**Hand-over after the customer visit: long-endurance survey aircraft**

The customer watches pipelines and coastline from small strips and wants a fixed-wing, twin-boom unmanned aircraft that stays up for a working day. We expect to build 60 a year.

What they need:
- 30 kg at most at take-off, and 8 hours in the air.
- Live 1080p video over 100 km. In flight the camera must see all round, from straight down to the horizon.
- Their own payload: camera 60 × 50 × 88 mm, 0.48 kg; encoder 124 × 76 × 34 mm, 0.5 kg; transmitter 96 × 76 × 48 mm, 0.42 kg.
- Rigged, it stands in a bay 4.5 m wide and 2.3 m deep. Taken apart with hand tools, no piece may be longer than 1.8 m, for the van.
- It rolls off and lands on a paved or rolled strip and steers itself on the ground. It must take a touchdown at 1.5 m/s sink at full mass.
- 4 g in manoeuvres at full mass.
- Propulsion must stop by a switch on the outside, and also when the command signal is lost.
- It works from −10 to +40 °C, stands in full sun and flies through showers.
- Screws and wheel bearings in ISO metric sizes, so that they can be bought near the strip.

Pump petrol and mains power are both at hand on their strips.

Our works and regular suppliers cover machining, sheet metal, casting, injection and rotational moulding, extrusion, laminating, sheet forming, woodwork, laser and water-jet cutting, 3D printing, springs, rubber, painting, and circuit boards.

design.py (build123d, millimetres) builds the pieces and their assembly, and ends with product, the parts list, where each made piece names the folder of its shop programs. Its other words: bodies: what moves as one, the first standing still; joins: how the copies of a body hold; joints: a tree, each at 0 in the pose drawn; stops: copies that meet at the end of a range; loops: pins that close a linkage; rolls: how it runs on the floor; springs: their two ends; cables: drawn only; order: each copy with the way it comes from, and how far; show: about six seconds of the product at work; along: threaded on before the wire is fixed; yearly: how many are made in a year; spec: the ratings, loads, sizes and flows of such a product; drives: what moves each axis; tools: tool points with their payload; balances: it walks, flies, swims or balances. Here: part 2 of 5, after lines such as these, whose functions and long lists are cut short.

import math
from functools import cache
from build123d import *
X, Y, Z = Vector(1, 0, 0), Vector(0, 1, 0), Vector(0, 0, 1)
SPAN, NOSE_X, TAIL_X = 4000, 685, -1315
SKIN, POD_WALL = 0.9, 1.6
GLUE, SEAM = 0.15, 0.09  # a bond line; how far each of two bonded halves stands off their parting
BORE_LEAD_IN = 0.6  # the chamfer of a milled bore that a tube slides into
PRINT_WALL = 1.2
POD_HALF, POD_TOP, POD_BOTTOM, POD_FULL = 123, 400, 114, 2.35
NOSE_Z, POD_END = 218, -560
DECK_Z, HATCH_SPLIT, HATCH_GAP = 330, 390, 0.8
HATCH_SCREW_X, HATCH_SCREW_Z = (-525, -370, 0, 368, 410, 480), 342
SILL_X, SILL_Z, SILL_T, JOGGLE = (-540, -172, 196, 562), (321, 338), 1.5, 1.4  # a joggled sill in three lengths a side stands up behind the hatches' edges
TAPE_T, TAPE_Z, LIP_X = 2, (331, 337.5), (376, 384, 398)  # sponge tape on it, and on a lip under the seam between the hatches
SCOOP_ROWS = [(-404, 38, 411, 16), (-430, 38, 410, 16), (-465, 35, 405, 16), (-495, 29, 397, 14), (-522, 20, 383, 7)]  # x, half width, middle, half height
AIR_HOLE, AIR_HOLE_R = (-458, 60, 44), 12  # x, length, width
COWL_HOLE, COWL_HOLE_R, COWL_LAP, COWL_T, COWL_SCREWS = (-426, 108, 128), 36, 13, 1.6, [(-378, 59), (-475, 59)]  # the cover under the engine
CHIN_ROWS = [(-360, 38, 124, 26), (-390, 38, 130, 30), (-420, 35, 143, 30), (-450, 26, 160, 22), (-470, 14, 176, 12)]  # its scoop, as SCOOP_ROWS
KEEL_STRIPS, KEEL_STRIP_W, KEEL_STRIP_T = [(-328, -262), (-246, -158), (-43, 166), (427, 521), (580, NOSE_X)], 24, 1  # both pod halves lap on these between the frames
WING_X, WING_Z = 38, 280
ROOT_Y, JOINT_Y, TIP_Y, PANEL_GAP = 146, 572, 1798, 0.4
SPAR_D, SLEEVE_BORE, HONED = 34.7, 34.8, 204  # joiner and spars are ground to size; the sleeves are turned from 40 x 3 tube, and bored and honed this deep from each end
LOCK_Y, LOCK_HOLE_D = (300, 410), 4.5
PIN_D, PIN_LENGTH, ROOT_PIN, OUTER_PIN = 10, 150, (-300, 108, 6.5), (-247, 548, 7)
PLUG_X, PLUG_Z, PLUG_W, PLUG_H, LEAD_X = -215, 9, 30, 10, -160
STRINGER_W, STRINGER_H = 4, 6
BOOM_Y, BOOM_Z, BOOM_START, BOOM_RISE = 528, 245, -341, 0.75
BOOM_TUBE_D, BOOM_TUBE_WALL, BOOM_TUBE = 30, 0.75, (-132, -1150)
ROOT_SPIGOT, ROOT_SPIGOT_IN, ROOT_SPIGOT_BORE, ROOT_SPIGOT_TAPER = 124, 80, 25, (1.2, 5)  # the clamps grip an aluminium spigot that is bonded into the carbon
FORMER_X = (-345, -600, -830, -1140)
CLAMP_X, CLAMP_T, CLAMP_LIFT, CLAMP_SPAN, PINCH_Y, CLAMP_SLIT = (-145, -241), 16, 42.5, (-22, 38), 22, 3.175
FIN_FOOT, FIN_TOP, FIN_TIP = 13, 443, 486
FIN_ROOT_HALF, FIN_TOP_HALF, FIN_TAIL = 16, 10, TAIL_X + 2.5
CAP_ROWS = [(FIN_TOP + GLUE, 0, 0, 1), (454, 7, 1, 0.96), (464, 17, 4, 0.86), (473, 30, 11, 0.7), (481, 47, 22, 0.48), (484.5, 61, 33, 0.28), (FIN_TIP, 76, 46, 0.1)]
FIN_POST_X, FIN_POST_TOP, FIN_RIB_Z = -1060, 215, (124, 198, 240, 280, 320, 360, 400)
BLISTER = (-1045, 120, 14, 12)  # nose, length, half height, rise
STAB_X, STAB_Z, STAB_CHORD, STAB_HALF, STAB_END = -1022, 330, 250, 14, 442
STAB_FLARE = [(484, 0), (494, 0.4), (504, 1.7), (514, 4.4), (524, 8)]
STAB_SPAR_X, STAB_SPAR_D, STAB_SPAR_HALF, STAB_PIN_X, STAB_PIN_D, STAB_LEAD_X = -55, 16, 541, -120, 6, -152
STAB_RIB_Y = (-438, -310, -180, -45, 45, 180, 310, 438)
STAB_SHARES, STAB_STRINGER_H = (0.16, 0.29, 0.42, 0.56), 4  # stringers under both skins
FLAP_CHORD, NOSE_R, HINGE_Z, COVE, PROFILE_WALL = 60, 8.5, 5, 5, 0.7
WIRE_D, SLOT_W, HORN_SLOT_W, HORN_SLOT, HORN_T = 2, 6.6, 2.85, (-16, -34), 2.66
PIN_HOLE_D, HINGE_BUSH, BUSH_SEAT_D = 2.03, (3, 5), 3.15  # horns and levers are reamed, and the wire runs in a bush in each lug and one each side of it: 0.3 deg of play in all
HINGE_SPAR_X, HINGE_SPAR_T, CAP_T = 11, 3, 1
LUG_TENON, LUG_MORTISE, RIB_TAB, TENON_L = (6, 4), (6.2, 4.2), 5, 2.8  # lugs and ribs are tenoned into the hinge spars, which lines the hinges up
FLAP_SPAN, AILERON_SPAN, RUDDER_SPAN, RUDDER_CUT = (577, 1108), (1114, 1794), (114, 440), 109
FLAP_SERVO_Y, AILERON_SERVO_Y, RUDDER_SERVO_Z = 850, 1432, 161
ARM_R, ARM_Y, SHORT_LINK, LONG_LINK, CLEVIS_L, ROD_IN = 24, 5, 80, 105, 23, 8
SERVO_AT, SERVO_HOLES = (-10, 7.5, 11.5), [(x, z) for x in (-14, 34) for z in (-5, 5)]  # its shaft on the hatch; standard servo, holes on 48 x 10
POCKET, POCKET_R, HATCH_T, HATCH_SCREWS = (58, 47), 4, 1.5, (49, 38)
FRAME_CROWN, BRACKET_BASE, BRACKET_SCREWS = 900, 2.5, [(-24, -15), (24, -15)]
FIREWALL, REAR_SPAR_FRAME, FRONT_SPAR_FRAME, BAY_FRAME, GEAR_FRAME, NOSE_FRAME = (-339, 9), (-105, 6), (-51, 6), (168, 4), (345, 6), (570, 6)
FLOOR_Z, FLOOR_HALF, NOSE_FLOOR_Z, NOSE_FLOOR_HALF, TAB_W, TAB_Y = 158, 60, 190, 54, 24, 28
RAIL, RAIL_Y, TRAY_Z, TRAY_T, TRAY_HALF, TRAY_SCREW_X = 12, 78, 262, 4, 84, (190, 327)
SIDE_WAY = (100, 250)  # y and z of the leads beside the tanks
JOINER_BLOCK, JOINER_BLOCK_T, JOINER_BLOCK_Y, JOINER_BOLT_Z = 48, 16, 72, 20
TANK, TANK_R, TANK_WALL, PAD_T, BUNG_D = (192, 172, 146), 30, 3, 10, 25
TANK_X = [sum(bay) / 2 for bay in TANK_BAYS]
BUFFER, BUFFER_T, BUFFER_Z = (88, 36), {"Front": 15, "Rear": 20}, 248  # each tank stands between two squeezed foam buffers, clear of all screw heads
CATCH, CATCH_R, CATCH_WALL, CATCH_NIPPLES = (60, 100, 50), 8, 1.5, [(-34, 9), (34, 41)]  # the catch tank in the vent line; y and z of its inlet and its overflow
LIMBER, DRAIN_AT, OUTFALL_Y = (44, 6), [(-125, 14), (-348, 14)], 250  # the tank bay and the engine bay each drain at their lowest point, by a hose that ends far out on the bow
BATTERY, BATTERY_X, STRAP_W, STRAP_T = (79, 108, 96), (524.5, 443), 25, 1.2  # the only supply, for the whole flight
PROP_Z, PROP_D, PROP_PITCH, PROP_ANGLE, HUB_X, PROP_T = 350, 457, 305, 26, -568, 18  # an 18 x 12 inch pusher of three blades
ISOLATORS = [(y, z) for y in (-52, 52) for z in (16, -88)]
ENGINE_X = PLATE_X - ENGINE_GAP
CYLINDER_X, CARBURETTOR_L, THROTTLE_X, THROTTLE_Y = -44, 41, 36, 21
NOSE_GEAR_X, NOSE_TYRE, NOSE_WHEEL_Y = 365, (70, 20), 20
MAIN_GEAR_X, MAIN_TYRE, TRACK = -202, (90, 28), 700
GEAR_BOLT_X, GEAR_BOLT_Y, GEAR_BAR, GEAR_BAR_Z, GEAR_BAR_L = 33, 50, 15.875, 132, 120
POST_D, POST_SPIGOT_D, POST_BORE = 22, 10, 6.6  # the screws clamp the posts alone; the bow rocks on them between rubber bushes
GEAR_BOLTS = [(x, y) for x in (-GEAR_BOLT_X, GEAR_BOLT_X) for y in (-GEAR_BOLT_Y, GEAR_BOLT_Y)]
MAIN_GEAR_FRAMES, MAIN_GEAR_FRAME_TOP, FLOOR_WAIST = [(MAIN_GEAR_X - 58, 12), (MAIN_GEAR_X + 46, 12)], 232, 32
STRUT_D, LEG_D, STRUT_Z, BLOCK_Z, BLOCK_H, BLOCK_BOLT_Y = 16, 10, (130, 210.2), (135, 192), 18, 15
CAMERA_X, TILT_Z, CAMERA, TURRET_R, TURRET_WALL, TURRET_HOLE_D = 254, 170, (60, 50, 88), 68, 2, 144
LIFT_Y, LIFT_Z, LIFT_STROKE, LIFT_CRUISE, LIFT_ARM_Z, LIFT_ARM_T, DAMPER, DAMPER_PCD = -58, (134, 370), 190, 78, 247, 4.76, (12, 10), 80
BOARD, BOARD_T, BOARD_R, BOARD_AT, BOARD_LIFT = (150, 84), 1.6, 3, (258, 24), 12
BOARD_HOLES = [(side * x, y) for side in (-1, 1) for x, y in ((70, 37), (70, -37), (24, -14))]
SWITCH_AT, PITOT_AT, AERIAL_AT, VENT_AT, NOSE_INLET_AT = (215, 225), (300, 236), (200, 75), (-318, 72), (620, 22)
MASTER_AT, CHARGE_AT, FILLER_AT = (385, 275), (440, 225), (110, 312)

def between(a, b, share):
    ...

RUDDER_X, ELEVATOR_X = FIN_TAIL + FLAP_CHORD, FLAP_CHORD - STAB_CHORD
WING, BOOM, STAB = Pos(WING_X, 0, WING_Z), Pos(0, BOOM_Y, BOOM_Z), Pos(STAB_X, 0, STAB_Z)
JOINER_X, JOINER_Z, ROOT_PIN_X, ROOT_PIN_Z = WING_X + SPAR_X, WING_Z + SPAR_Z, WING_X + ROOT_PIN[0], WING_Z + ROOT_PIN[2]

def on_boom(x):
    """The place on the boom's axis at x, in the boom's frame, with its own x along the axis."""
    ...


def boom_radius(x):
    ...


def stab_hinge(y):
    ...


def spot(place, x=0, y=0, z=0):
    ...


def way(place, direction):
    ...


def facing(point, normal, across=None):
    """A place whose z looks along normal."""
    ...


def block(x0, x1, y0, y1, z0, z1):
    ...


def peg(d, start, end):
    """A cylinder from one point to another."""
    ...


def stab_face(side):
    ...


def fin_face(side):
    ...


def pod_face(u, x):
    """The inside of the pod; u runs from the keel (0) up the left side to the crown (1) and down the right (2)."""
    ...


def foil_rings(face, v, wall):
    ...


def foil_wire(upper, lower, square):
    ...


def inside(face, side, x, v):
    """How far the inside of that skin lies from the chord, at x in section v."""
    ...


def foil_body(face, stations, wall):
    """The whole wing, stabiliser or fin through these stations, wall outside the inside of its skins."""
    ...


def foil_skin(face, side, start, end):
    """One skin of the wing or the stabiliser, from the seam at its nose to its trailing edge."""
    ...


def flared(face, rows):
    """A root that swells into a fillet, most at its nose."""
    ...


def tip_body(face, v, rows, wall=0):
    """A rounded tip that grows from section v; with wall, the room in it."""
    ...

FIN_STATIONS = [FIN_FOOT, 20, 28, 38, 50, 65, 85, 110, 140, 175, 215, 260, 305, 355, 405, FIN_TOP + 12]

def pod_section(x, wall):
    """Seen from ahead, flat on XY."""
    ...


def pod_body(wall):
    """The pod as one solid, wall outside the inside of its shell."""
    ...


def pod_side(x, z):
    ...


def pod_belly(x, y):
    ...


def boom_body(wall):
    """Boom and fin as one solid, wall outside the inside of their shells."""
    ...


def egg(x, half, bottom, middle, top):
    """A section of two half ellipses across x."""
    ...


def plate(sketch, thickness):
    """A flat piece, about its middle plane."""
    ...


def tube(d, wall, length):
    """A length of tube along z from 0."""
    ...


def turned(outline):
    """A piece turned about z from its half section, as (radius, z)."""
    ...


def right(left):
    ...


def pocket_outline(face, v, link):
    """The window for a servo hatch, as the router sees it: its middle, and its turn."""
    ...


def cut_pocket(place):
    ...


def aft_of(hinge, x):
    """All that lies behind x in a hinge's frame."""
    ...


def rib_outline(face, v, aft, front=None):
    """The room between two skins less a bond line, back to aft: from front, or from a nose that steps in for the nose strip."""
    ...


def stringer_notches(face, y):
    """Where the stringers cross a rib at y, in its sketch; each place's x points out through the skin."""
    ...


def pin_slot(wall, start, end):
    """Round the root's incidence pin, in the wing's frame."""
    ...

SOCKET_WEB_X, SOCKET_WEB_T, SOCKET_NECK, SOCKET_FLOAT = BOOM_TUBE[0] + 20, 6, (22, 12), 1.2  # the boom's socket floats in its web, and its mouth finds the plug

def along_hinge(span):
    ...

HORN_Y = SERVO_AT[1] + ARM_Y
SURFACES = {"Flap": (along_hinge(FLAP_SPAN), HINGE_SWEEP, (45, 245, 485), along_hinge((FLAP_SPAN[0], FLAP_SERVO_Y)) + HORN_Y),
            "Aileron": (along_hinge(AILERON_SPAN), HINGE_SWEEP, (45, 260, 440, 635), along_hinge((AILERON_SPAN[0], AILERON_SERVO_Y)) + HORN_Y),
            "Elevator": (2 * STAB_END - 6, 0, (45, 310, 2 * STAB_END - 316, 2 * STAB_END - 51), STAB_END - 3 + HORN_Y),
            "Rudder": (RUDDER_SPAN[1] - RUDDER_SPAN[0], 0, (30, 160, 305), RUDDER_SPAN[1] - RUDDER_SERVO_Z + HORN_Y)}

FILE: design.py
def make_hinge_lug():
    with BuildPart() as lug:
        with BuildSketch(Plane.XZ):
            Circle(3.4)
            Polygon((0, -3.4), (9.5, -4.5), (9.5, 4.5), (0, 3.4), align=None)
            Circle(BUSH_SEAT_D / 2, mode=Mode.SUBTRACT)
        extrude(amount=SLOT_W / 2 - 0.3, both=True)
        add(block(9.3, HINGE_SPAR_X - 0.1, -14, 14, -6.5, 6.5))
        with Locations((HINGE_SPAR_X - 0.1 + TENON_L / 2, 0, 0)):
            Box(TENON_L, *LUG_TENON)
        chamfer(lug.edges().group_by(Axis.X)[-1], 0.5)
    return lug.part


def make_hinge_bush():
    """Bonded in a lug, or in the bore of a surface flush with a slot; a wire lines them up while the glue sets."""
    (d, length), r = HINGE_BUSH, PIN_HOLE_D / 2
    return turned([(r + 0.15, 0), (d / 2, 0), (d / 2, length - 0.15), (d / 2 - 0.15, length), (r + 0.15, length), (r, length - 0.15), (r, 0.15)])


# The wing's wire is shut in by the inner panel and the tip, the elevator's by the fins: take one of these off, and it draws out.
WING_WIRE_SPAN = (JOINT_Y + 0.6, TIP_Y - 0.4)
WIRES = {"Wing": along_hinge(WING_WIRE_SPAN), "Elevator": 2 * round(BOOM_Y - SKIN - 0.8 - inside(fin_face, 1, STAB_X + ELEVATOR_X, STAB_Z - BOOM_Z)),
         "Rudder": RUDDER_SPAN[1] - RUDDER_SPAN[0] + 4}


WIRE_POINT = 0.7


def hinge_wire(kind):
    """Both ends are pointed, to find the lugs."""
    r, length = WIRE_D / 2, WIRES[kind]
    return turned([(0, 0), (r - WIRE_POINT, 0), (r, WIRE_POINT), (r, length - WIRE_POINT), (r - WIRE_POINT, length), (0, length)])


def make_wing_hinge_wire():
    return hinge_wire("Wing")


def make_elevator_hinge_wire():
    return hinge_wire("Elevator")


def make_rudder_hinge_wire():
    return hinge_wire("Rudder")


def make_servo_frame():
    """Bonded inside a skin, round the window; z runs inward from the outside of the hatch."""
    with BuildPart() as frame:
        with BuildSketch():
            RectangleRounded(POCKET[0] + 14, POCKET[1] + 14, 9)
            RectangleRounded(POCKET[0], POCKET[1], POCKET_R, mode=Mode.SUBTRACT)
        extrude(amount=6)
        with Locations((0, 0, FRAME_CROWN + SKIN + 0.15)):
            Cylinder(FRAME_CROWN, 100, rotation=(90, 0, 0), mode=Mode.INTERSECT)
        with BuildSketch(Plane.XY.offset(HATCH_T)):
            with GridLocations(HATCH_SCREWS[0] + 1.4, HATCH_SCREWS[1] + 2, 2, 2):
                RectangleRounded(9, 9, 2)
            with GridLocations(*HATCH_SCREWS, 2, 2):
                Circle(0.85, mode=Mode.SUBTRACT)
        extrude(amount=6)
    return frame.part


def servo_posts():
    """The two posts that a servo's ears are screwed to."""
    sx, sy, sz = SERVO_AT
    with BuildPart() as posts:
        add([block(side * 20.3, side * 27.7, sy - 16.5, sy - 8, 1, sz + 9) for side in (-1, 1)])
        add([peg(2.3, (sx + x, sy, sz + z), (sx + x, sy - 20, sz + z)) for x, z in SERVO_HOLES], mode=Mode.SUBTRACT)
    return posts.part


@cache
def make_servo_hatch_left():
    with BuildPart() as hatch:
        with BuildSketch():
            RectangleRounded(POCKET[0] - 1, POCKET[1] - 1, POCKET_R - 0.5)
            with Locations((SERVO_AT[0], HORN_Y)):
                RectangleRounded(31, 4, 1, mode=Mode.SUBTRACT)
            with GridLocations(*HATCH_SCREWS, 2, 2):
                Circle(1.2, mode=Mode.SUBTRACT)
        extrude(amount=HATCH_T)
        add(servo_posts())
    return hatch.part


def make_servo_bracket():
    with BuildPart() as bracket:
        add(block(-28.5, 28.5, -20, 5, -BRACKET_BASE, HATCH_T))
        add(servo_posts())
        add([peg(7.4, (x, y, 0), (x, y, 9)) for x, y in BRACKET_SCREWS])
        add([peg(2.3, (x, y, -5), (x, y, 10)) for x, y in BRACKET_SCREWS], mode=Mode.SUBTRACT)
    return bracket.part


def make_servo_case():
    """Standard low-profile servo; its shaft is the y axis."""
    with BuildPart() as case:
        add(block(-10, 30, -26, 0, -10, 10))
        fillet(case.edges().filter_by(Axis.Y), 2)
        add([block(-17, 37, -8, -5.5, -9, 9), peg(13, (0, 0, 0), (0, 1.5, 0))])
        add([peg(6.1, (0, -6, 0), (0, 2, 0)), *(peg(3.2, (x, -9, z), (x, -5, z)) for x, z in SERVO_HOLES)], mode=Mode.SUBTRACT)
    return case.part


def make_servo_output():
    """6 mm spline of 25 teeth, tapped M3."""
    with BuildPart() as shaft:
        add(peg(6, (0, -5.95, 0), (0, 5.5, 0)))
        add(peg(3, (0, -1, 0), (0, 6, 0)), mode=Mode.SUBTRACT)
    return shaft.part


def lever_outline(hub, drilled=True):
    """A lever from a hub at the origin to a pin ARM_R down."""
    with BuildSketch() as lever:
        Circle(hub / 2)
        Polygon((-4.5, 0), (-3, -ARM_R), (3, -ARM_R), (4.5, 0), align=None)
        with Locations((0, -ARM_R)):
            Circle(3.2)
            if drilled:
                Circle(PIN_HOLE_D / 2, mode=Mode.SUBTRACT)
    return lever.sketch


def make_servo_arm():
    with BuildPart() as arm:
        extrude(Plane.XZ.offset(-ARM_Y) * lever_outline(10), HORN_T / 2, both=True)
        add(peg(11, (0, 2.2, 0), (0, 7.5, 0)))
        add([peg(6, (0, 0, 0), (0, 5.5, 0)), peg(3.2, (0, 0, 0), (0, 9, 0))], mode=Mode.SUBTRACT)
    return arm.part


def make_clevis():
    """M3 clevis: its pin is the y axis, its thread runs along +x."""
    with BuildPart() as clevis:
        with BuildSketch(Plane.XZ):
            with Locations((5, 0)):
                SlotCenterToCenter(10, 5.6)
        extrude(amount=2.8, both=True)
        add(peg(5.4, (11, 0, 0), (CLEVIS_L, 0, 0)))
        add([block(-4, 10.5, -1.5, 1.5, -4, 4), peg(2, (0, -4, 0), (0, 4, 0)), peg(3, (13, 0, 0), (CLEVIS_L, 0, 0))], mode=Mode.SUBTRACT)
    return clevis.part


def make_clevis_pin():
    return turned([(0, -6), (0.7, -6), (1, -5.7), (1, 0), (1.8, 0), (1.8, 0.8), (0, 0.8)])


def make_pushrod(link):
    length = link - 2 * (CLEVIS_L - ROD_IN)
    return turned([(0, -length), (1.15, -length), (1.5, 0.36 - length), (1.5, 0), (0, 0)])


# ================================================================ booms, fins and stabiliser
RUDDER_POCKET = (fin_face, RUDDER_SERVO_Z, LONG_LINK)
STAB_LEVEL = STAB_Z - BOOM_Z
CORNER_R = 3.4  # the router's corner
# Holes in the fin's shells: x, diameter, and whether the outer shell has them too
FIN_HOLES = [(STAB_X + STAB_SPAR_X, STAB_SPAR_D + 0.6, True), (STAB_X + STAB_PIN_X, STAB_PIN_D + 1.4, False)]
TAIL_PLUG, TAIL_PLUG_AT = (14, 8), facing((STAB_LEAD_X, 511, 0), -Y, X)  # the elevator's plug, and where it mates, in the stabiliser's frame


def fin_socket_window():
    with BuildSketch(Plane.XZ) as window:
        with Locations((STAB_X + STAB_LEAD_X, STAB_LEVEL)):
            SlotOverall(TAIL_PLUG[0] + 2 * GLUE, TAIL_PLUG[1] + 2 * GLUE)
    return window.sketch


@cache
def boom_shell(side):
    """The outer (1) or inner (-1) half of the left boom with its fin."""
    with BuildPart() as shell:
        add(boom_body(SKIN) & block(TAIL_X - 5, BOOM_START, side * SEAM, side * 60, -60, FIN_TOP))
        add(boom_body(0), mode=Mode.SUBTRACT)
        with BuildSketch(Plane.XZ):
            with Locations((RUDDER_X + COVE, RUDDER_CUT)):
                RectangleRounded(100, 400, CORNER_R, align=(Align.MAX, Align.MIN))
            for x, d, both in FIN_HOLES:
                if both or side < 0:
                    with Locations((x, STAB_LEVEL)):
                        Circle(d / 2)
        extrude(amount=40, both=True, mode=Mode.SUBTRACT)
        if side < 0:
            extrude(cut_pocket(pocket_outline(*RUDDER_POCKET)), -40, mode=Mode.SUBTRACT)
            extrude(fin_socket_window(), 40, mode=Mode.SUBTRACT)
    return shell.part


def make_boom_outer_shell_left():
    return boom_shell(1)


def make_boom_inner_shell_left():
    return boom_shell(-1)


def make_boom_tube():
    return tube(BOOM_TUBE_D, BOOM_TUBE_WALL, BOOM_TUBE[0] - BOOM_TUBE[1] - ROOT_SPIGOT)


TENON_R, ROOT_SPIGOT_END = BOOM_TUBE_D / 2 - BOOM_TUBE_WALL - 0.1, ROOT_SPIGOT + ROOT_SPIGOT_IN
ROOT_SPIGOT_NOSE = [(BOOM_TUBE_D / 2 - ROOT_SPIGOT_TAPER[0], 0), (BOOM_TUBE_D / 2, ROOT_SPIGOT_TAPER[1])]
ROOT_SPIGOT_TENON = [(BOOM_TUBE_D / 2, ROOT_SPIGOT), (TENON_R, ROOT_SPIGOT), (TENON_R, ROOT_SPIGOT_END - 2), (TENON_R - 0.6, ROOT_SPIGOT_END)]
BOOM_LOCK_Z, PLUG_KEY = BOOM_TUBE[0] - CLAMP_X[0], (3.175, 4)


def make_boom_spigot():
    """Along z from its mouth, x up: the lock screw enters it from below, and a slot above clocks the plug."""
    with BuildPart() as spigot:
        add(turned([(ROOT_SPIGOT_BORE / 2, 0), *ROOT_SPIGOT_NOSE, *ROOT_SPIGOT_TENON, (ROOT_SPIGOT_BORE / 2, ROOT_SPIGOT_END)]))
        add(peg(LOCK_HOLE_D, (0, 0, BOOM_LOCK_Z), (-20, 0, BOOM_LOCK_Z)), mode=Mode.SUBTRACT)
        with BuildSketch(Plane.YZ):
            SlotCenterToCenter(2 * PLUG_KEY[1], PLUG_KEY[0], rotation=90)
        extrude(amount=20, mode=Mode.SUBTRACT)
    return spigot.part


def make_boom_former(number):
    with BuildSketch() as former:
        Circle(boom_radius(FORMER_X[number - 1] - 2) - SKIN - GLUE)
        Circle(BOOM_TUBE_D / 2 + 0.15, mode=Mode.SUBTRACT)
    return plate(former.sketch, 4)


def fin_post(x, thickness, top, bore, lugs=()):
    """A former in the boom that runs up into the fin; its sketch's x is across, its y up."""
    axis, faces = on_boom(x).position.Z, (x - thickness / 2, x + thickness / 2)
    levels = [between(axis + 10, top, k / 8) for k in range(9)]
    half = [(min(inside(fin_face, 1, at, z) for at in faces) - GLUE, z) for z in levels]
    with BuildSketch() as post:
        Polygon(*half, *[(-y, z) for y, z in reversed(half)], align=None)
        with Locations((0, axis)):
            Circle(boom_radius(faces[0]) - SKIN - GLUE)
            Circle(bore / 2, mode=Mode.SUBTRACT)
        for z in lugs:
            with Locations((0, z)):
                Rectangle(*LUG_MORTISE, rotation=90, mode=Mode.SUBTRACT)
    return plate(post.sketch, thickness)


RUDDER_POST_X = RUDDER_X + HINGE_SPAR_X + HINGE_SPAR_T / 2
FIN_BAY = (RUDDER_POST_X + HINGE_SPAR_T / 2 + 0.15, FIN_POST_X - 2.15)  # between the two posts


def make_fin_post():
    return fin_post(FIN_POST_X, 4, FIN_POST_TOP, BOOM_TUBE_D + 0.4)


def make_rudder_post():
    return fin_post(RUDDER_POST_X, HINGE_SPAR_T, FIN_TOP - 0.2, 24, [RUDDER_SPAN[1] - y for y in SURFACES["Rudder"][2]])


FIN_RIBS = [*FIN_RIB_Z, FIN_TOP - 1.5]


def make_fin_rib(number):
    """From the rudder post to the nose or, beside the servo, to the fin post."""
    z = FIN_RIBS[number - 1]
    front = FIN_BAY[1] if z < FIN_POST_TOP else None
    end = front or fin_face(1)(0, z).X - 20
    with BuildSketch() as rib:
        add(rib_outline(fin_face, z + 1.5, FIN_BAY[0], front))
        with Locations(((end + FIN_BAY[0]) / 2 + 5, 0)):
            SlotOverall(end - FIN_BAY[0] - 30, 8 + 4 * bool(front), mode=Mode.SUBTRACT)
    return plate(rib.sketch, 3)


def make_fin_heel_rib():
    """Closes the fin under the rudder."""
    return plate(rib_outline(fin_face, RUDDER_CUT, FIN_TAIL + 20, RUDDER_POST_X - HINGE_SPAR_T / 2 - 0.15), 3)


def make_stabiliser_socket():
    """Bonded between the fin's posts and shells; it takes the stabiliser's spar and pin, and lets the leads pass."""
    with BuildPart() as socket:
        add(foil_body(fin_face, [STAB_LEVEL - 12, STAB_LEVEL + 12], -GLUE) & block(*FIN_BAY, -30, 30, 0, 200))
        with BuildSketch(Plane.XZ):
            with Locations((sum(FIN_BAY) / 2, STAB_LEVEL)):
                RectangleRounded(FIN_BAY[1] - FIN_BAY[0] - 4, 20.4, 2)
            for x, d in ((STAB_SPAR_X, STAB_SPAR_D), (STAB_PIN_X, STAB_PIN_D)):
                with Locations((STAB_X + x, STAB_LEVEL)):
                    Rectangle(d + 5, 30, mode=Mode.SUBTRACT)
                    Circle(d / 2 + 0.15)
        extrude(amount=30, both=True, mode=Mode.SUBTRACT)
        with BuildSketch():
            with Locations((STAB_X + STAB_LEAD_X - 14, 0)):
                SlotOverall(54, 12)
        extrude(amount=200, mode=Mode.SUBTRACT)
    return socket.part


def make_fin_cap():
    with BuildPart() as cap:
        add(tip_body(fin_face, FIN_TOP, CAP_ROWS))
        add(tip_body(fin_face, FIN_TOP, [(FIN_TOP + 1.4, 3, 0, 1), *[(z - 1.5, nose + 2, tail, share) for z, nose, tail, share in CAP_ROWS[1:-2]]], 1), mode=Mode.SUBTRACT)
        add([peg(10, (x, 0, FIN_TOP - 1), (x, 0, FIN_TOP + 3)) for x in (RUDDER_X + 35, RUDDER_X + 65)], mode=Mode.SUBTRACT)
    return cap.part


BLISTER_SEAT = STAB_SPAR_HALF - BOOM_Y + 6.5


@cache
def make_blister_left():
    """The teardrop on the fin's outer face: the washer of the screw that draws the fin on to the stabiliser."""
    nose, length, half, rise = BLISTER
    spar, base = STAB_X + STAB_SPAR_X, 11
    shares = [(0, 0.12), (0.03, 0.45), (0.12, 0.82), (0.28, 1), (0.55, 0.85), (0.8, 0.52), (1, 0.1)]
    with BuildPart() as blister:
        add(Pos(0, base, STAB_LEVEL) * Solid.make_loft([egg(nose - length * at, (rise + 3.5) * s, -half * s, 0, half * s) for at, s in shares]))
        add([foil_body(fin_face, [STAB_LEVEL - 25, STAB_LEVEL + 25], SKIN + 0.1), block(-1300, -900, -30, 5, 0, 200)], mode=Mode.SUBTRACT)
        add([peg(4.4, (spar, 0, STAB_LEVEL), (spar, 40, STAB_LEVEL)), peg(8.2, (spar, BLISTER_SEAT, STAB_LEVEL), (spar, 40, STAB_LEVEL))], mode=Mode.SUBTRACT)
    return blister.part


def make_boom_plug():
    """Six-way round plug in the mouth of the boom's spigot, with a key on its shell; it mates along -z."""
    bore = ROOT_SPIGOT_BORE / 2 - 0.1
    with BuildPart() as plug:
        add(turned([(0, -12), (5.2, -12), (6, -11.2), (6, -2), (bore, -2), (bore, 10), (0, 10)]))
        add(block(0, bore + 1.2, -1.5, 1.5, 0, PLUG_KEY[1]))
    return plug.part


SOCKET_COLLAR, SOCKET_SHOULDER = (BOOM_TUBE[0] - SOCKET_WEB_X + side * (SOCKET_WEB_T / 2 + 0.15) for side in (1, -1))
SOCKET_END = SOCKET_SHOULDER - 8


def make_boom_socket():
    """For blind mating: its nut seats on the neck, and leaves it free to slide on the web. The plug stops 1.5 short of its floor."""
    with BuildPart() as socket:
        add(turned([(0, SOCKET_END), (5.3, SOCKET_END), (6, SOCKET_END + 0.7), (6, SOCKET_COLLAR), (9, SOCKET_COLLAR), (9, -3.5), (7.5, -3.5), (6.05, -5), (6.05, -13.5), (0, -13.5)]))
        for grow, start, end in ((0, SOCKET_SHOULDER, SOCKET_COLLAR), (7, SOCKET_COLLAR, SOCKET_COLLAR + 2)):
            with BuildSketch(Plane.XY.offset(start)):
                Rectangle(SOCKET_NECK[1] + grow, SOCKET_NECK[0] + grow)
            extrude(amount=end - start)
    return socket.part


def oval(size, grow, start, end):
    """A round-ended bar along z."""
    with BuildPart() as bar:
        with BuildSketch(Plane.XY.offset(start)):
            SlotOverall(size[0] + 2 * grow, size[1] + 2 * grow)
        extrude(amount=end - start)
    return bar.part


def make_elevator_socket():
    """Three-way socket in the left fin; it mates along +z as the fin slides on to the stabiliser."""
    with BuildPart() as socket:
        add(oval(TAIL_PLUG, 0, -10, 0))
        add(oval(TAIL_PLUG, -1.5, -6.5, 0), mode=Mode.SUBTRACT)
    return socket.part


def make_elevator_plug():
    with BuildPart() as plug:
        add([oval(TAIL_PLUG, 0, 0, 12), oval(TAIL_PLUG, -1.7, -6, 0)])
        chamfer(plug.edges().group_by(Axis.Z)[0], 0.8)
    return plug.part


ELEVATOR_POCKET = (stab_face, 0, SHORT_LINK)


def stabiliser_skin(side):
    with BuildPart() as skin:
        add(foil_skin(stab_face, side, -STAB_END, STAB_END))
        add(aft_of(stab_hinge(0), COVE), mode=Mode.SUBTRACT)
        if side < 0:
            extrude(cut_pocket(pocket_outline(*ELEVATOR_POCKET)), -40, mode=Mode.SUBTRACT)
    return skin.part


def make_stabiliser_top_skin():
    return stabiliser_skin(1)


def make_stabiliser_bottom_skin():
    return stabiliser_skin(-1)


def make_stabiliser_rib():
    aft = ELEVATOR_X + HINGE_SPAR_X + HINGE_SPAR_T + GLUE
    with BuildSketch() as rib:
        add(rib_outline(stab_face, 0, aft))
        with Locations((aft, 0)):
            Rectangle(2 * TENON_L, RIB_TAB)
        for x, d in ((STAB_SPAR_X, STAB_SPAR_D + 0.3), (STAB_PIN_X, STAB_PIN_D + 0.2), (-27, 10), (STAB_LEAD_X, 10)):
            with Locations((x, 0)):
                Circle(d / 2, mode=Mode.SUBTRACT)
        with Locations((-90, 0)):
            SlotOverall(40, 9, mode=Mode.SUBTRACT)
        for notch in stringer_notches(stab_face, STAB_RIB_Y[-1]):
            with Locations(notch * Pos(1, 0)):
                Rectangle(STAB_STRINGER_H + 2 + 2 * GLUE, STRINGER_W + 2 * GLUE, mode=Mode.SUBTRACT)
    return plate(rib.sketch, 3)


def make_elevator_spar():
    with BuildSketch() as strip:
        Rectangle(2 * STAB_END, 2 * (inside(stab_face, 1, ELEVATOR_X + HINGE_SPAR_X, 0) - GLUE))
        length, _, hinges, _ = SURFACES["Elevator"]
        with Locations(*[(y - length / 2, 0) for y in hinges]):
            Rectangle(*LUG_MORTISE, mode=Mode.SUBTRACT)
        with Locations(*[(y, 0) for y in STAB_RIB_Y]):
            Rectangle(3.3, RIB_TAB + 0.2, mode=Mode.SUBTRACT)
    return plate(strip.sketch, HINGE_SPAR_T)


def make_stabiliser_spar():
    return tube(STAB_SPAR_D, 1, 2 * STAB_SPAR_HALF)


STAB_PIN = (430, 536)


def make_stabiliser_pin():
    return tube(STAB_PIN_D, 1, STAB_PIN[1] - STAB_PIN[0])


SPAR_PLUG = (STAB_SPAR_D - 2.2, 20)


def make_spar_plug():
    r, length = SPAR_PLUG[0] / 2, SPAR_PLUG[1]
    return turned([(2, -length), (r - 0.5, -length), (r, 0.5 - length), (r, -0.3), (r - 0.3, 0), (2, 0)])


@cache
def make_stabiliser_root_left():
    """The fixed end of the stabiliser, which swells into the fin."""
    spar, pin = [(STAB_SPAR_X, y, 0) for y in (STAB_END - 5, 540)], [(STAB_PIN_X, y, 0) for y in (STAB_END - 5, 540)]
    with BuildPart() as room:
        extrude(Face(foil_wire(*foil_rings(stab_face, STAB_END + 1.4, -0.3), Z)), 90, dir=Y)
        split(bisect_by=Plane.YZ.offset(25 - STAB_CHORD), keep=Keep.TOP)
        add([peg(STAB_SPAR_D + 2.6, *spar), peg(STAB_PIN_D + 2.6, *pin), TAIL_PLUG_AT * oval(TAIL_PLUG, GLUE + PRINT_WALL, 0, 80)], mode=Mode.SUBTRACT)
    with BuildPart() as root:
        add(flared(stab_face, STAB_FLARE))
        extrude(root.faces().sort_by(Axis.Y)[0], STAB_FLARE[0][0] - STAB_END - GLUE, dir=-Y)
        add(STAB.inverse() * BOOM * foil_body(fin_face, FIN_STATIONS, SKIN + 0.1), mode=Mode.SUBTRACT)
        add(room.part, mode=Mode.SUBTRACT)
        add([peg(STAB_SPAR_D + 0.4, *spar), peg(STAB_PIN_D + 0.3, *pin),
             TAIL_PLUG_AT * oval(TAIL_PLUG, GLUE, -1, 80), peg(WIRE_D + 0.4, (ELEVATOR_X, STAB_END - 5, 0), (ELEVATOR_X, STAB_END + 5, 0))], mode=Mode.SUBTRACT)
    return root.part


# ================================================================ pod
JOINER_HOLE_D, ROOT_LEAD_D, STRUT_HOLE_D, POST_HOLE_D = 36, 18, 22, POST_D + 1.5  # a bead of sealant closes the gap round each post
SIDE_HOLES = [(JOINER_X, JOINER_Z, JOINER_HOLE_D), (WING_X + PLUG_X, WING_Z + PLUG_Z, ROOT_LEAD_D), (ROOT_PIN_X, ROOT_PIN_Z, PIN_D + 4)]
BELLY_HOLES = [*((MAIN_GEAR_X + x, y, POST_HOLE_D) for x, y in GEAR_BOLTS if y > 0), (NOSE_GEAR_X, 0, STRUT_HOLE_D)]
SWITCH, PITOT, AERIAL, VENT = pod_side(*SWITCH_AT), pod_side(*PITOT_AT), pod_belly(*AERIAL_AT), pod_belly(*VENT_AT)
DRAINS = [pod_belly(*at) for at in DRAIN_AT]
MASTER, CHARGE, FILLER = (pod_side(*at) for at in (MASTER_AT, CHARGE_AT, FILLER_AT))
EXHAUST_Z, EXHAUST_Y, MUFFLER_W, MUFFLER_BOLTS = -64, 36, 34, (-18, 18)  # in the engine's frame
PIPE_AT, PIPE_D, PIPE_END = (ENGINE_X + CYLINDER_X + 12, 47), 15, 128
SHROUD_D, SHROUD_WALL, SHROUD_Z = 25.4, 0.9, (134, 222)  # a tube round the pipe, swept by cowl air, keeps its heat off the cover and the shell
KEY_HOLES = [pod_side(ENGINE_X + CYLINDER_X + x, PROP_Z + EXHAUST_Z) for x in MUFFLER_BOLTS]  # a key reaches the muffler's screws through them
FITTING_HOLES = [(SWITCH, 6.2), (PITOT, 8.2), (AERIAL, 10.2), *((place, 6.2) for place in (VENT, *DRAINS)), *((place, 12.2) for place in (MASTER, CHARGE, FILLER)),
                 *((place, 12) for place in KEY_HOLES)]  # in the left shell only
COWL_SEATS = [pod_belly(*at) for at in COWL_SCREWS]
NOSE_INLET = (pod_belly(*NOSE_INLET_AT), 14)  # cooling air for the video transmitter
SHELL_HOLES = [NOSE_INLET, *((place, 3.4) for place in COWL_SEATS)]


def cowl_outline(lap=0):
    with BuildSketch() as outline:
        with Locations((COWL_HOLE[0], 0)):
            RectangleRounded(COWL_HOLE[1] + 2 * lap, COWL_HOLE[2] + 2 * lap, COWL_HOLE_R + lap)
    return outline.sketch


@cache
def pod_half():
    with BuildPart() as half:
        add(pod_body(POD_WALL) & block(POD_END, NOSE_X + 5, SEAM, 200, 0, DECK_Z - HATCH_GAP / 2))
        add(pod_body(0), mode=Mode.SUBTRACT)
        add([peg(d, (x, 50, z), (x, 200, z)) for x, z, d in SIDE_HOLES], mode=Mode.SUBTRACT)
        with BuildSketch():
            for x, y, d in (*BELLY_HOLES, (CAMERA_X, 0, TURRET_HOLE_D)):
                with Locations((x, y)):
                    Circle(d / 2)
            add(cowl_outline())
        extrude(amount=230, mode=Mode.SUBTRACT)
        add([place * peg(d, (0, 0, -6), (0, 0, 4)) for place, d in SHELL_HOLES], mode=Mode.SUBTRACT)
    return half.part


def make_pod_shell_left():
    with BuildPart() as shell:
        add(pod_half())
        add([place * peg(d, (0, 0, -6), (0, 0, 4)) for place, d in FITTING_HOLES], mode=Mode.SUBTRACT)
    return shell.part


def make_pod_shell_right():
    return right(pod_half())


def mirrored(v):
    return Vector(v.X, -v.Y, v.Z)


def other_side(place, flip="y"):
    """The mirror of a place, for a piece that is the same either side of its own plane across flip."""
    return facing(mirrored(place.position), mirrored(way(place, Z)) * (-1 if flip == "z" else 1), mirrored(way(place, X)) * (-1 if flip == "x" else 1))


SCREW_PLACES = {x: pod_side(x, HATCH_SCREW_Z) for x in HATCH_SCREW_X}
MAIN_HATCH_SCREWS = [p for x, place in SCREW_PLACES.items() if x < HATCH_SPLIT for p in (place, other_side(place))]
NOSE_HATCH_SCREWS = [p for x, place in SCREW_PLACES.items() if x > HATCH_SPLIT for p in (place, other_side(place))]


def hatch(aft, front, screws):
    with BuildPart() as cover:
        add(pod_body(POD_WALL) & block(aft, front, -200, 200, DECK_Z + HATCH_GAP / 2, 500))
        add(pod_body(0), mode=Mode.SUBTRACT)
        add([place * peg(3.4, (0, 0, -5), (0, 0, 3)) for place in screws], mode=Mode.SUBTRACT)
    return cover.part


def make_main_hatch():
    with BuildPart() as cover:
        add(hatch(POD_END, HATCH_SPLIT - HATCH_GAP / 2, MAIN_HATCH_SCREWS))
        with BuildSketch(Plane.XY.offset(360)):
            with Locations((AIR_HOLE[0], 0)):
                RectangleRounded(*AIR_HOLE[1:], AIR_HOLE_R)
        extrude(amount=60, mode=Mode.SUBTRACT)
    return cover.part


def make_nose_hatch():
    return hatch(HATCH_SPLIT + HATCH_GAP / 2, NOSE_X, NOSE_HATCH_SCREWS)


def joggle(bonded, whole):
    """A strip that is bonded inside the pod's skin within one block, and steps in for the tape in the rest of another."""
    with BuildPart() as strip:
        add([pod_body(-GLUE) & bonded, pod_body(-JOGGLE) & whole])
        add(pod_body(-JOGGLE - SILL_T), mode=Mode.SUBTRACT)
    return strip.part


def sill_screws(number):
    return [place for x, place in SCREW_PLACES.items() if SILL_X[number - 1] < x < SILL_X[number]]

@cache
def make_sill_left(number):
    """A boss with an M3 insert stands on a rib at each screw, and stops the hatch when the tape is squeezed."""
    span, floor = (SILL_X[number - 1] + SEAM, SILL_X[number] - SEAM, SEAM, 140, SILL_Z[0]), -POD_WALL - 9
    with BuildPart() as sill:
        add(joggle(block(*span, DECK_Z - HATCH_GAP / 2), block(*span, SILL_Z[1])))
        for place in sill_screws(number):
            normal = way(place, Z)
            add(facing(place.position, normal, normal * normal.Z - Z) * block(0, 17, -3, 3, floor, 0) & pod_body(-JOGGLE - SILL_T / 2))
            add(place * peg(8.5, (0, 0, 0), (0, 0, floor)) & pod_body(-GLUE))
            add(place * peg(4, (0, 0, 1), (0, 0, floor - 3)), mode=Mode.SUBTRACT)
    return sill.part


def sill_notch(x, gap):
    """The room that both sills take at x, seen from ahead."""
    with BuildSketch() as notch:
        with Locations((0, sum(SILL_Z) / 2)):
            Rectangle(3 * POD_HALF, SILL_Z[1] - SILL_Z[0] + 2 * gap)
        add(pod_section(x, -JOGGLE - SILL_T - gap), mode=Mode.SUBTRACT)
    return notch.sketch


def make_hatch_lip():
    """Bonded under the main hatch's front edge; the nose hatch laps on it."""
    rest = (-140, 140, SILL_Z[1] + 0.4, POD_TOP)
    return joggle(block(*LIP_X[:2], *rest), block(*LIP_X[::2], *rest))


def sponge_tape(region):
    """At its free thickness, which the hatches squeeze by 30 %."""
    with BuildPart() as tape:
        add(pod_body(TAPE_T - JOGGLE) & region)
        add(pod_body(-JOGGLE), mode=Mode.SUBTRACT)
    return tape.part


@cache
def make_sill_tape_left():
    return sponge_tape(block(SILL_X[0] + 1, SILL_X[-1], SEAM, 140, *TAPE_Z))


def make_lip_tape():
    return sponge_tape(block(LIP_X[1] + 1, LIP_X[2] - 1, -140, 140, TAPE_Z[1] + 0.1, POD_TOP))


@cache
def make_pin_socket_left():
    """Slid on to the incidence pin and bonded inside the shell with the wing in place, set to its incidence; it takes the wing's torsion."""
    start, end = ((ROOT_PIN_X, y, ROOT_PIN_Z) for y in (ROOT_PIN[1] - 2, 140))
    with BuildPart() as socket:
        add(peg(48, start, end))
        add(pod_body(-3.1), mode=Mode.SUBTRACT)
        add(WING * pin_slot(4, start[1], end[1]))
        add(pod_body(-0.1), mode=Mode.INTERSECT)
        add(WING * pin_slot(0, start[1], end[1]), mode=Mode.SUBTRACT)
    return socket.part


def scoop_body(rows, wall=0):
    """A scoop's outside; with wall, the room in it."""
    rows = [(rows[0][0] + 1, *rows[0][1:]), *rows[1:-1]] if wall else rows
    return Solid.make_loft([egg(x, half - wall, z - high + wall, z, z + high - wall) for x, half, z, high in rows])


def make_air_scoop():
    with BuildPart() as duct:
        add(scoop_body(SCOOP_ROWS, 2))
        add(pod_body(POD_WALL + 2), mode=Mode.SUBTRACT)
        with BuildSketch(Plane.XY.offset(380)):
            with Locations((AIR_HOLE[0], 0)):
                RectangleRounded(*AIR_HOLE[1:], AIR_HOLE_R)
        extrude(amount=24)
    with BuildPart() as scoop:
        add(scoop_body(SCOOP_ROWS))
        add([duct.part, pod_body(POD_WALL + GLUE)], mode=Mode.SUBTRACT)
    return scoop.part


COWL_OUT = POD_WALL + GLUE + COWL_T
COWL_PLACES = [p for place in COWL_SEATS for p in (place, other_side(place))]


def make_cowl_cover():
    """Screwed on under the engine, for the spark plug and the ignition; its scoop feeds the cylinder, and the exhaust pipe leaves through it."""
    with BuildPart() as cover:
        extrude(cowl_outline(COWL_LAP), 240)
        add(pod_body(COWL_OUT), mode=Mode.INTERSECT)
        add([scoop_body(CHIN_ROWS), peg(SHROUD_D + 4, (*PIPE_AT, SHROUD_Z[0] + 6), (*PIPE_AT, SHROUD_Z[1]))])
        add([scoop_body(CHIN_ROWS, COWL_T), pod_body(COWL_OUT - COWL_T)], mode=Mode.SUBTRACT)
        add(pod_belly(COWL_HOLE[0] - (COWL_HOLE[1] + COWL_LAP) / 2, 0) * block(-10, 10, -2, 2, -2, 0.45), mode=Mode.SUBTRACT)  # clears the keel's seam
        add([peg(SHROUD_D + 2 * GLUE, (*PIPE_AT, 0), (*PIPE_AT, 240)), *(place * peg(3.4, (0, 0, -2), (0, 0, 5)) for place in COWL_PLACES)], mode=Mode.SUBTRACT)
    return cover.part


def make_pipe_shroud():
    return tube(SHROUD_D, SHROUD_WALL, SHROUD_Z[1] - SHROUD_Z[0])


def make_cowl_boss():
    """Bonded inside the shell, for an M3 insert."""
    return turned([(2, 0), (5.5, 0), (5.5, -2), (4.25, -7), (2, -7)])


def make_blanking_plug():
    """Rubber, with a bead that snaps behind the shell."""
    return turned([(0, -4.5), (5.5, -4.5), (6.5, -POD_WALL - 0.6), (6, -POD_WALL - 0.3), (6, 0), (8, 0), (7, 1), (0, 1.2)])


def make_keel_strip(number):
    with BuildPart() as strip:
        add(pod_body(-GLUE) & block(*KEEL_STRIPS[number - 1], -KEEL_STRIP_W / 2, KEEL_STRIP_W / 2, 0, DECK_Z))
        add(pod_body(-GLUE - KEEL_STRIP_T), mode=Mode.SUBTRACT)
    return strip.part


def frame_outline(frame, floors=(), rails=False, ways=True, limber=False):
    """A frame seen from ahead, with the slots for the tabs of its floors (top, thickness)."""
    x, thickness = frame
    with BuildSketch() as outline:
        add(pod_section(x + thickness * (x > 0), -GLUE))
        if frame in (FIREWALL, BAY_FRAME, GEAR_FRAME):
            add(sill_notch(x + thickness * (x > 0), 2 * GLUE), mode=Mode.SUBTRACT)
        for top, t in floors:
            with Locations((-TAB_Y, top - t / 2), (TAB_Y, top - t / 2)):
                Rectangle(TAB_W + 0.2, t + (0.5 if thickness > t + 2 else 0.3), mode=Mode.SUBTRACT)
        if rails:
            with Locations((-RAIL_Y, TRAY_Z - RAIL / 2), (RAIL_Y, TRAY_Z - RAIL / 2)):
                Rectangle(RAIL + 0.2, RAIL + 0.2, mode=Mode.SUBTRACT)
        if ways:
            with Locations((-SIDE_WAY[0], SIDE_WAY[1]), SIDE_WAY):
                SlotOverall(44, 22, rotation=90, mode=Mode.SUBTRACT)
        if limber:
            with Locations((0, pod_face(0, x).Z)):
                SlotOverall(LIMBER[0], 2 * LIMBER[1], mode=Mode.SUBTRACT)
    return outline.sketch


def pierced(outline, thickness, holes=(), windows=()):
    """A plate with round holes (x, y, d) and rounded windows (x, y, width, height)."""
    with BuildSketch() as sketch:
        add(outline)
        for x, y, d in holes:
            with Locations((x, y)):
                Circle(d / 2, mode=Mode.SUBTRACT)
        for x, y, width, height in windows:
            with Locations((x, y)):
                RectangleRounded(width, height, min(width, height, 90) * 0.3, mode=Mode.SUBTRACT)
    return plate(sketch.sketch, thickness)


REAR_FLOOR, FRONT_FLOOR, NOSE_FLOOR = (FLOOR_Z, 6), (FLOOR_Z, 6), (NOSE_FLOOR_Z, 6)
FILTER_AT, IGNITION_Z, UNIT_SCREWS = (-76, 340), 181, (-20, 20)
GROMMET_D, GROMMETS = 14, [(side * (SIDE_WAY[0] - 6), SIDE_WAY[1]) for side in (-1, 1)]
FIREWALL_HOLES = [*((y, PROP_Z + z, 5.5) for y, z in ISOLATORS), *((y, IGNITION_Z, 4.5) for y in UNIT_SCREWS)]


def make_firewall(holes=FIREWALL_HOLES):
    holes = [*holes, (*FILTER_AT, 12.2), *((*at, GROMMET_D) for at in GROMMETS)]
    return pierced(frame_outline(FIREWALL, [REAR_FLOOR], ways=False), FIREWALL[1], holes)


def spar_frame(frame, floor):
    with BuildSketch() as outline:
        add(frame_outline(frame, [floor], limber=True))
        split(bisect_by=Plane.XZ.offset(1 - SILL_Z[0]), keep=Keep.TOP)
    holes = [(y, JOINER_Z + z, 5.5) for y in (-JOINER_BLOCK_Y, JOINER_BLOCK_Y) for z in (-JOINER_BOLT_Z, JOINER_BOLT_Z)]
    holes += [(y, JOINER_Z, LOCK_HOLE_D) for y in (-JOINER_BLOCK_Y, JOINER_BLOCK_Y) if frame == FRONT_SPAR_FRAME]
    return pierced(outline.sketch, frame[1], holes, [(0, 202, 130, 52), (0, 286, 96, 36)])


def make_rear_spar_frame():
    return spar_frame(REAR_SPAR_FRAME, REAR_FLOOR)


def make_front_spar_frame():
    return spar_frame(FRONT_SPAR_FRAME, FRONT_FLOOR)


LIFT_SCREW_Z = (172, 310)


def make_bay_frame():
    """Shuts the tanks off from the electronics, and carries the turret's slide."""
    holes = [*((*at, GROMMET_D) for at in GROMMETS), *((LIFT_Y, z, 4.5) for z in LIFT_SCREW_Z)]
    return pierced(frame_outline(BAY_FRAME, [FRONT_FLOOR], True, ways=False), BAY_FRAME[1], holes)


def make_main_gear_frame(number):
    """Cradles the rear tank, and spreads the landing loads from the gear bars over both shells."""
    frame = MAIN_GEAR_FRAMES[number - 1]
    with BuildSketch() as outline:
        add(frame_outline(frame, ways=False, limber=True))
        split(bisect_by=Plane.XZ.offset(-MAIN_GEAR_FRAME_TOP), keep=Keep.TOP)
        with Locations((0, FLOOR_Z)):
            RectangleRounded(TANK[1] + 8, 200, TANK_R, align=(Align.CENTER, Align.MIN), mode=Mode.SUBTRACT)
            Rectangle(2 * (FLOOR_WAIST + GLUE), 2 * (REAR_FLOOR[1] + GLUE), mode=Mode.SUBTRACT)
        with Locations(*[(y, GEAR_BAR_Z + GEAR_BAR / 2) for y in (-GEAR_BOLT_Y, GEAR_BOLT_Y)]):
            Rectangle(GEAR_BAR + 0.2, GEAR_BAR + 0.2, mode=Mode.SUBTRACT)
    return plate(outline.sketch, frame[1])


GEAR_FACE = sum(GEAR_FRAME)
STEER_Z = STRUT_Z[1] + HORN_T / 2
STEER_BRACKET = facing((GEAR_FACE + BRACKET_BASE, SHORT_LINK + SERVO_AT[0], STEER_Z + HORN_Y), X, -Y)
GEAR_FRAME_HOLES = [*((y, z + BLOCK_H / 2, 4.5) for y in (-BLOCK_BOLT_Y, BLOCK_BOLT_Y) for z in BLOCK_Z),
                    *((p.Y, p.Z, 3.2) for p in (spot(STEER_BRACKET, *at) for at in BRACKET_SCREWS))]


def make_nose_gear_frame(holes=GEAR_FRAME_HOLES):
    return pierced(frame_outline(GEAR_FRAME, rails=True, ways=False), GEAR_FRAME[1], holes, [(0, 312, 136, 72), (-58, 166, 40, 26), (58, 166, 40, 26)])


BATTERY_FRAME = (397, 4)


def make_battery_frame():
    """A low frame under the aft end of the battery floor."""
    with BuildSketch() as outline:
        add(frame_outline(BATTERY_FRAME, [NOSE_FLOOR], ways=False))
        split(bisect_by=Plane.XZ.offset(-NOSE_FLOOR_Z - 12), keep=Keep.TOP)
    return pierced(outline.sketch, BATTERY_FRAME[1], windows=[(0, 162, 110, 32)])


BATTERY_PAD_T, PILOT_HOLE_D = 2, 2.3
VIDEO, VIDEO_Z, VIDEO_FLANGE = (66, 76, 38), 235, (96, 76, 4)
VIDEO_SCREWS = [(y, z) for y in (-42, 42) for z in (-28, 28)]
NOSE_FRAME_HOLES = [(y, VIDEO_Z + z, 2.1) for y, z in VIDEO_SCREWS]
ENCODER, ENCODER_X, ENCODER_Z, ENCODER_EAR, ENCODER_SCREW_Y = (100, 76, 34), 474, 146, (12, 44, 3.5), 16
ENCODER_SCREW_X = [ENCODER_X + side * (ENCODER[0] + ENCODER_EAR[0]) / 2 for side in (-1, 1)]


def make_nose_frame(holes=NOSE_FRAME_HOLES):
    """The video transmitter goes through it from the battery bay."""
    with BuildSketch() as outline:
        add(frame_outline(NOSE_FRAME, [NOSE_FLOOR], ways=False))
        with Locations((0, VIDEO_Z)):
            RectangleRounded(VIDEO[0] + 2, VIDEO[1] + 2, 3, mode=Mode.SUBTRACT)
    return pierced(outline.sketch, NOSE_FRAME[1], holes, [(0, 295, 36, 14), (0, 169, 30, 12)])


def make_battery_pad():
    """On the front battery, toward the video transmitter."""
    with BuildSketch() as pad:
        RectangleRounded(84, 76, 8)
    return plate(pad.sketch, BATTERY_PAD_T)


ENCODER_HOOK = 5


def make_encoder_seat(number):
    """Bonded across the keel, under one ear of the video encoder: the aft ear is screwed down, and the front one slides under a hook."""
    x, half, ear = ENCODER_SCREW_X[number - 1], ENCODER_EAR[1] / 2 + 2, ENCODER_Z + ENCODER_EAR[2]
    tip = x + ENCODER_EAR[0] / 2
    with BuildPart() as seat:
        if number == 1:
            add(pod_body(-GLUE) & block(x - 7, x + 7, -half, half, 0, ENCODER_Z))
            add([peg(PILOT_HOLE_D, (x, y, 100), (x, y, ENCODER_Z)) for y in (-ENCODER_SCREW_Y, ENCODER_SCREW_Y)], mode=Mode.SUBTRACT)
        else:
            add(pod_body(-GLUE) & block(x - 7, tip + 4, -half - 2, half + 2, 0, ear + 3))
            add([block(x - 8, tip + 0.5, 1.7 - half, half - 1.7, ENCODER_Z, ear + 0.1), block(x - 8, tip - ENCODER_HOOK, -40, 40, ENCODER_Z, ear + 4)], mode=Mode.SUBTRACT)
            chamfer(seat.edges().filter_by(Axis.Y).filter_by_position(Axis.Z, ear, ear + 1).sort_by(Axis.X)[0], 0.8)
    return seat.part


def floor_outline(aft, front, half):
    """A floor between two frames, with two tabs through each."""
    start, end = sum(aft) + 0.1, front[0] - 0.1
    with BuildSketch() as outline:
        with Locations(((start + end) / 2, 0)):
            Rectangle(end - start, 2 * half)
        with Locations(*[((aft[0] + sum(front)) / 2, y) for y in (-TAB_Y, TAB_Y)]):
            Rectangle(sum(front) - aft[0], TAB_W)
    return outline.sketch


def make_gear_floor():
    """Halved into the two main gear frames."""
    with BuildSketch() as outline:
        add(floor_outline(FIREWALL, REAR_SPAR_FRAME, FLOOR_HALF))
        for x, thickness in MAIN_GEAR_FRAMES:
            with Locations(*[(x + thickness / 2, side * (FLOOR_WAIST + 20)) for side in (-1, 1)]):
                Rectangle(thickness + 2 * GLUE, 40, mode=Mode.SUBTRACT)
    return pierced(outline.sketch, REAR_FLOOR[1], windows=[(MAIN_GEAR_X, 0, 60, 60), (MAIN_GEAR_X - 96, 0, 44, 60)])


def make_tank_floor():
    return pierced(floor_outline(FRONT_SPAR_FRAME, BAY_FRAME, FLOOR_HALF), FRONT_FLOOR[1], windows=[(TANK_X[0], 0, 90, 76)])


def make_battery_floor():
    """The video encoder goes down through it."""
    with BuildSketch() as outline:
        add(floor_outline(BATTERY_FRAME, NOSE_FRAME, NOSE_FLOOR_HALF))
        with Locations((ENCODER_X, 0)):
            RectangleRounded(ENCODER[0] + 2 * ENCODER_EAR[0] + 2, ENCODER[1] + 2, 10, mode=Mode.SUBTRACT)
    return plate(outline.sketch, NOSE_FLOOR[1])


def make_tray_rail():
    with BuildPart() as rail:
        add(block(BAY_FRAME[0], GEAR_FACE, -RAIL / 2, RAIL / 2, -RAIL, 0))
        add([peg(2.1, (x, 0, 1), (x, 0, -RAIL - 1)) for x in TRAY_SCREW_X], mode=Mode.SUBTRACT)
    return rail.part


def circle_of(d, count=4, start=45):
    return [(d / 2 * math.cos(a), d / 2 * math.sin(a)) for a in (math.radians(start + 360 * k / count) for k in range(count))]


BOARD_POSTS = [(BOARD_AT[0] + x, BOARD_AT[1] + y) for x, y in BOARD_HOLES]
LIFT_WAY, LIFT_NOTCH = (sum(BAY_FRAME) + 7, 6), (232, RAIL / 2 - RAIL_Y, -19)  # a hole for the turret's lead; how far the notch for the slide reaches, and its sides
TRAY_SCREWS = [(x, y) for x in TRAY_SCREW_X for y in (-RAIL_Y, RAIL_Y)]


def make_avionics_tray():
    with BuildSketch() as outline:
        with Locations(((sum(BAY_FRAME) + GEAR_FRAME[0]) / 2, 0)):
            RectangleRounded(GEAR_FRAME[0] - sum(BAY_FRAME) - 2, 2 * TRAY_HALF, 10)
        with Locations(LIFT_NOTCH[:2]):
            RectangleRounded(100, LIFT_NOTCH[2] - LIFT_NOTCH[1], 4, align=(Align.MAX, Align.MIN), mode=Mode.SUBTRACT)
    holes = [(*at, 3.2) for at in TRAY_SCREWS + BOARD_POSTS] + [(CAMERA_X, 0, 24), (*LIFT_WAY, 5)]
    return pierced(outline.sketch, TRAY_T, holes, [(CAMERA_X, 42, 100, 30)])


JOINER_BOLT_DEPTH, JOINER_BLOCK_H, JOINER_BORE = 11, 54, SPAR_D + 0.2


def joiner_block_outline():
    with BuildSketch() as outline:
        RectangleRounded(JOINER_BLOCK, JOINER_BLOCK_H, 1)
    return outline.sketch


def make_joiner_block():
    """Screwed between the spar frames; the joiner slides through it and is pinned from ahead."""
    half = JOINER_BLOCK / 2
    with BuildPart() as piece:
        with BuildSketch():
            add(joiner_block_outline())
            Circle(JOINER_BORE / 2, mode=Mode.SUBTRACT)
        extrude(amount=JOINER_BLOCK_T / 2, both=True)
        chamfer([edge for edge in piece.edges().filter_by(GeomType.CIRCLE) if edge.radius > JOINER_BORE / 4], BORE_LEAD_IN)
        add([peg(5, (side * half, y, 0), (side * (half - JOINER_BOLT_DEPTH), y, 0)) for side in (-1, 1) for y in (-JOINER_BOLT_Z, JOINER_BOLT_Z)], mode=Mode.SUBTRACT)
        add(peg(4, (0, 0, 0), (40, 0, 0)), mode=Mode.SUBTRACT)
    return piece.part


def tank_body(wall):
    with BuildPart() as body:
        Box(*(size - 2 * wall for size in TANK))
        fillet(body.edges(), TANK_R - wall)
    return body.part


BUNG_X = 50


def make_fuel_tank():
    with BuildPart() as tank:
        add(tank_body(0))
        add([tank_body(TANK_WALL), peg(BUNG_D, (BUNG_X, 0, 0), (BUNG_X, 0, TANK[2]))], mode=Mode.SUBTRACT)
    return tank.part


TANK_NIPPLES, BUNG_SQUEEZE = circle_of(14, 3, 180), 0.7  # feed, vent, filler


def make_tank_cap():
    """Rubber stopper with a bead that snaps behind the tank's wall; the pickup under its feed nipple reaches the floor of the tank."""
    r, feed = BUNG_D / 2 + BUNG_SQUEEZE, TANK_NIPPLES[0]
    with BuildPart() as cap:
        add(turned([(0, -10), (BUNG_D / 2 - 0.5, -10), (r + 0.6, -TANK_WALL - 2), (r, -TANK_WALL - 0.5), (r, 0), (16, 0), (16, 4), (0, 4)]))
        add([peg(4, (*at, 0), (*at, 14)) for at in TANK_NIPPLES])
        add([peg(4, (*feed, 0), (*feed, 22 - TANK[2])), peg(9, (*feed, 22 - TANK[2]), (*feed, 8 - TANK[2]))])
        add([peg(2.4, (*at, 15), (*at, -TANK[2])) for at in TANK_NIPPLES], mode=Mode.SUBTRACT)
    return cap.part


def make_catch_tank():
    """Takes what the tanks push out as they warm, and gives it back by its low nipple; it stands on z = 0."""
    def body(wall):
        with BuildPart() as box:
            with Locations((0, 0, CATCH[2] / 2)):
                Box(*(size - 2 * wall for size in CATCH))
            fillet(box.edges(), CATCH_R - wall)
        return box.part

    back = -CATCH[0] / 2
    with BuildPart() as bottle:
        add([body(0), *(peg(4, (back + 2, *at), (back - 10, *at)) for at in CATCH_NIPPLES)])
        add([body(CATCH_WALL), *(peg(2.4, (back + 4, *at), (back - 11, *at)) for at in CATCH_NIPPLES)], mode=Mode.SUBTRACT)
    return bottle.part


def make_vent_nipple():
    """A barb each side of the belly; its flange stands on z = 0, outside."""
    return turned([(1.2, -12), (1.8, -12), (2.3, -9), (2, -9), (2, -5), (3, -5), (3, 0), (6, 0), (6, 1), (2, 1), (2, 7), (2.3, 7), (1.8, 10), (1.2, 10)])


DRAIN_BARB = (0, -14, 4.5)


def make_drain_elbow():
    """Flush with the inside of the belly; its flange stands on z = 0, outside."""
    knee = (0, 0, DRAIN_BARB[2])
    with BuildPart() as elbow:
        add([turned([(0, -POD_WALL), (3, -POD_WALL), (3, 0), (5, 0), (5, 1), (3, 1), (3, 8), (0, 8)]), peg(4.6, knee, DRAIN_BARB)])
        add([peg(3.4, (0, 0, -3), (0, 0, DRAIN_BARB[2] + 2)), peg(3.2, knee, DRAIN_BARB)], mode=Mode.SUBTRACT)
    return elbow.part


def make_fuel_filler():
    """Self-closing valve; its flange stands on z = 0, outside the shell."""
    return turned([(1.2, -22), (1.8, -22), (2.3, -19), (2, -19), (2, -12), (6, -12), (6, 0), (9, 0), (9, 1.5), (2.5, 1.5), (2.5, -8), (1.2, -8)])


def make_tank_pad():
    with BuildSketch() as pad:
        RectangleRounded(130, 12, 3)
    return plate(pad.sketch, PAD_T)


def make_tank_buffer(tank):
    with BuildSketch() as pad:
        RectangleRounded(*BUFFER, 6)
    return plate(pad.sketch, BUFFER_T[tank])


def band(points, radii):
    """A strap round a polygon with rounded corners."""
    with BuildSketch() as loop:
        for grow, mode in ((STRAP_T, Mode.ADD), (0, Mode.SUBTRACT)):
            edges = []
            for k, (at, r) in enumerate(zip(points, radii)):
                normals = []
                for (a, ra), (b, rb) in (((points[k - 1], radii[k - 1]), (at, r)), ((at, r), (points[(k + 1) % len(points)], radii[(k + 1) % len(points)]))):
                    run = Vector(b) - Vector(a)
                    normals.append(run.normalized().rotate(Axis.Z, -math.degrees(math.acos((ra - rb) / run.length))))
                edges.append([Vector(at) + n * (r + grow) for n in (normals[0], (normals[0] + normals[1]).normalized(), normals[1])])
            add(Face(Wire([e for k, arc in enumerate(edges) for e in (Edge.make_line(edges[k - 1][2], arc[0]), Edge.make_three_point_arc(*arc))])), mode=mode)
    return plate(loop.sketch, STRAP_W)


TANK_Z = FLOOR_Z + PAD_T + TANK[2] / 2


def tank_strap(floor, over=()):
    """Round a tank and its floor, and over the corners of what stands on the tank."""
    y, z, low = TANK[1] / 2 - TANK_R, TANK[2] / 2 - TANK_R, FLOOR_Z - floor[1] - TANK_Z
    return band([(y, z), *over, (-y, z), (-y, -z), (-FLOOR_HALF, low), (FLOOR_HALF, low), (y, -z)], [TANK_R, *[CATCH_R] * len(over), TANK_R, TANK_R, 0.05, 0.05, TANK_R])


def make_front_tank_strap():
    return tank_strap(FRONT_FLOOR)
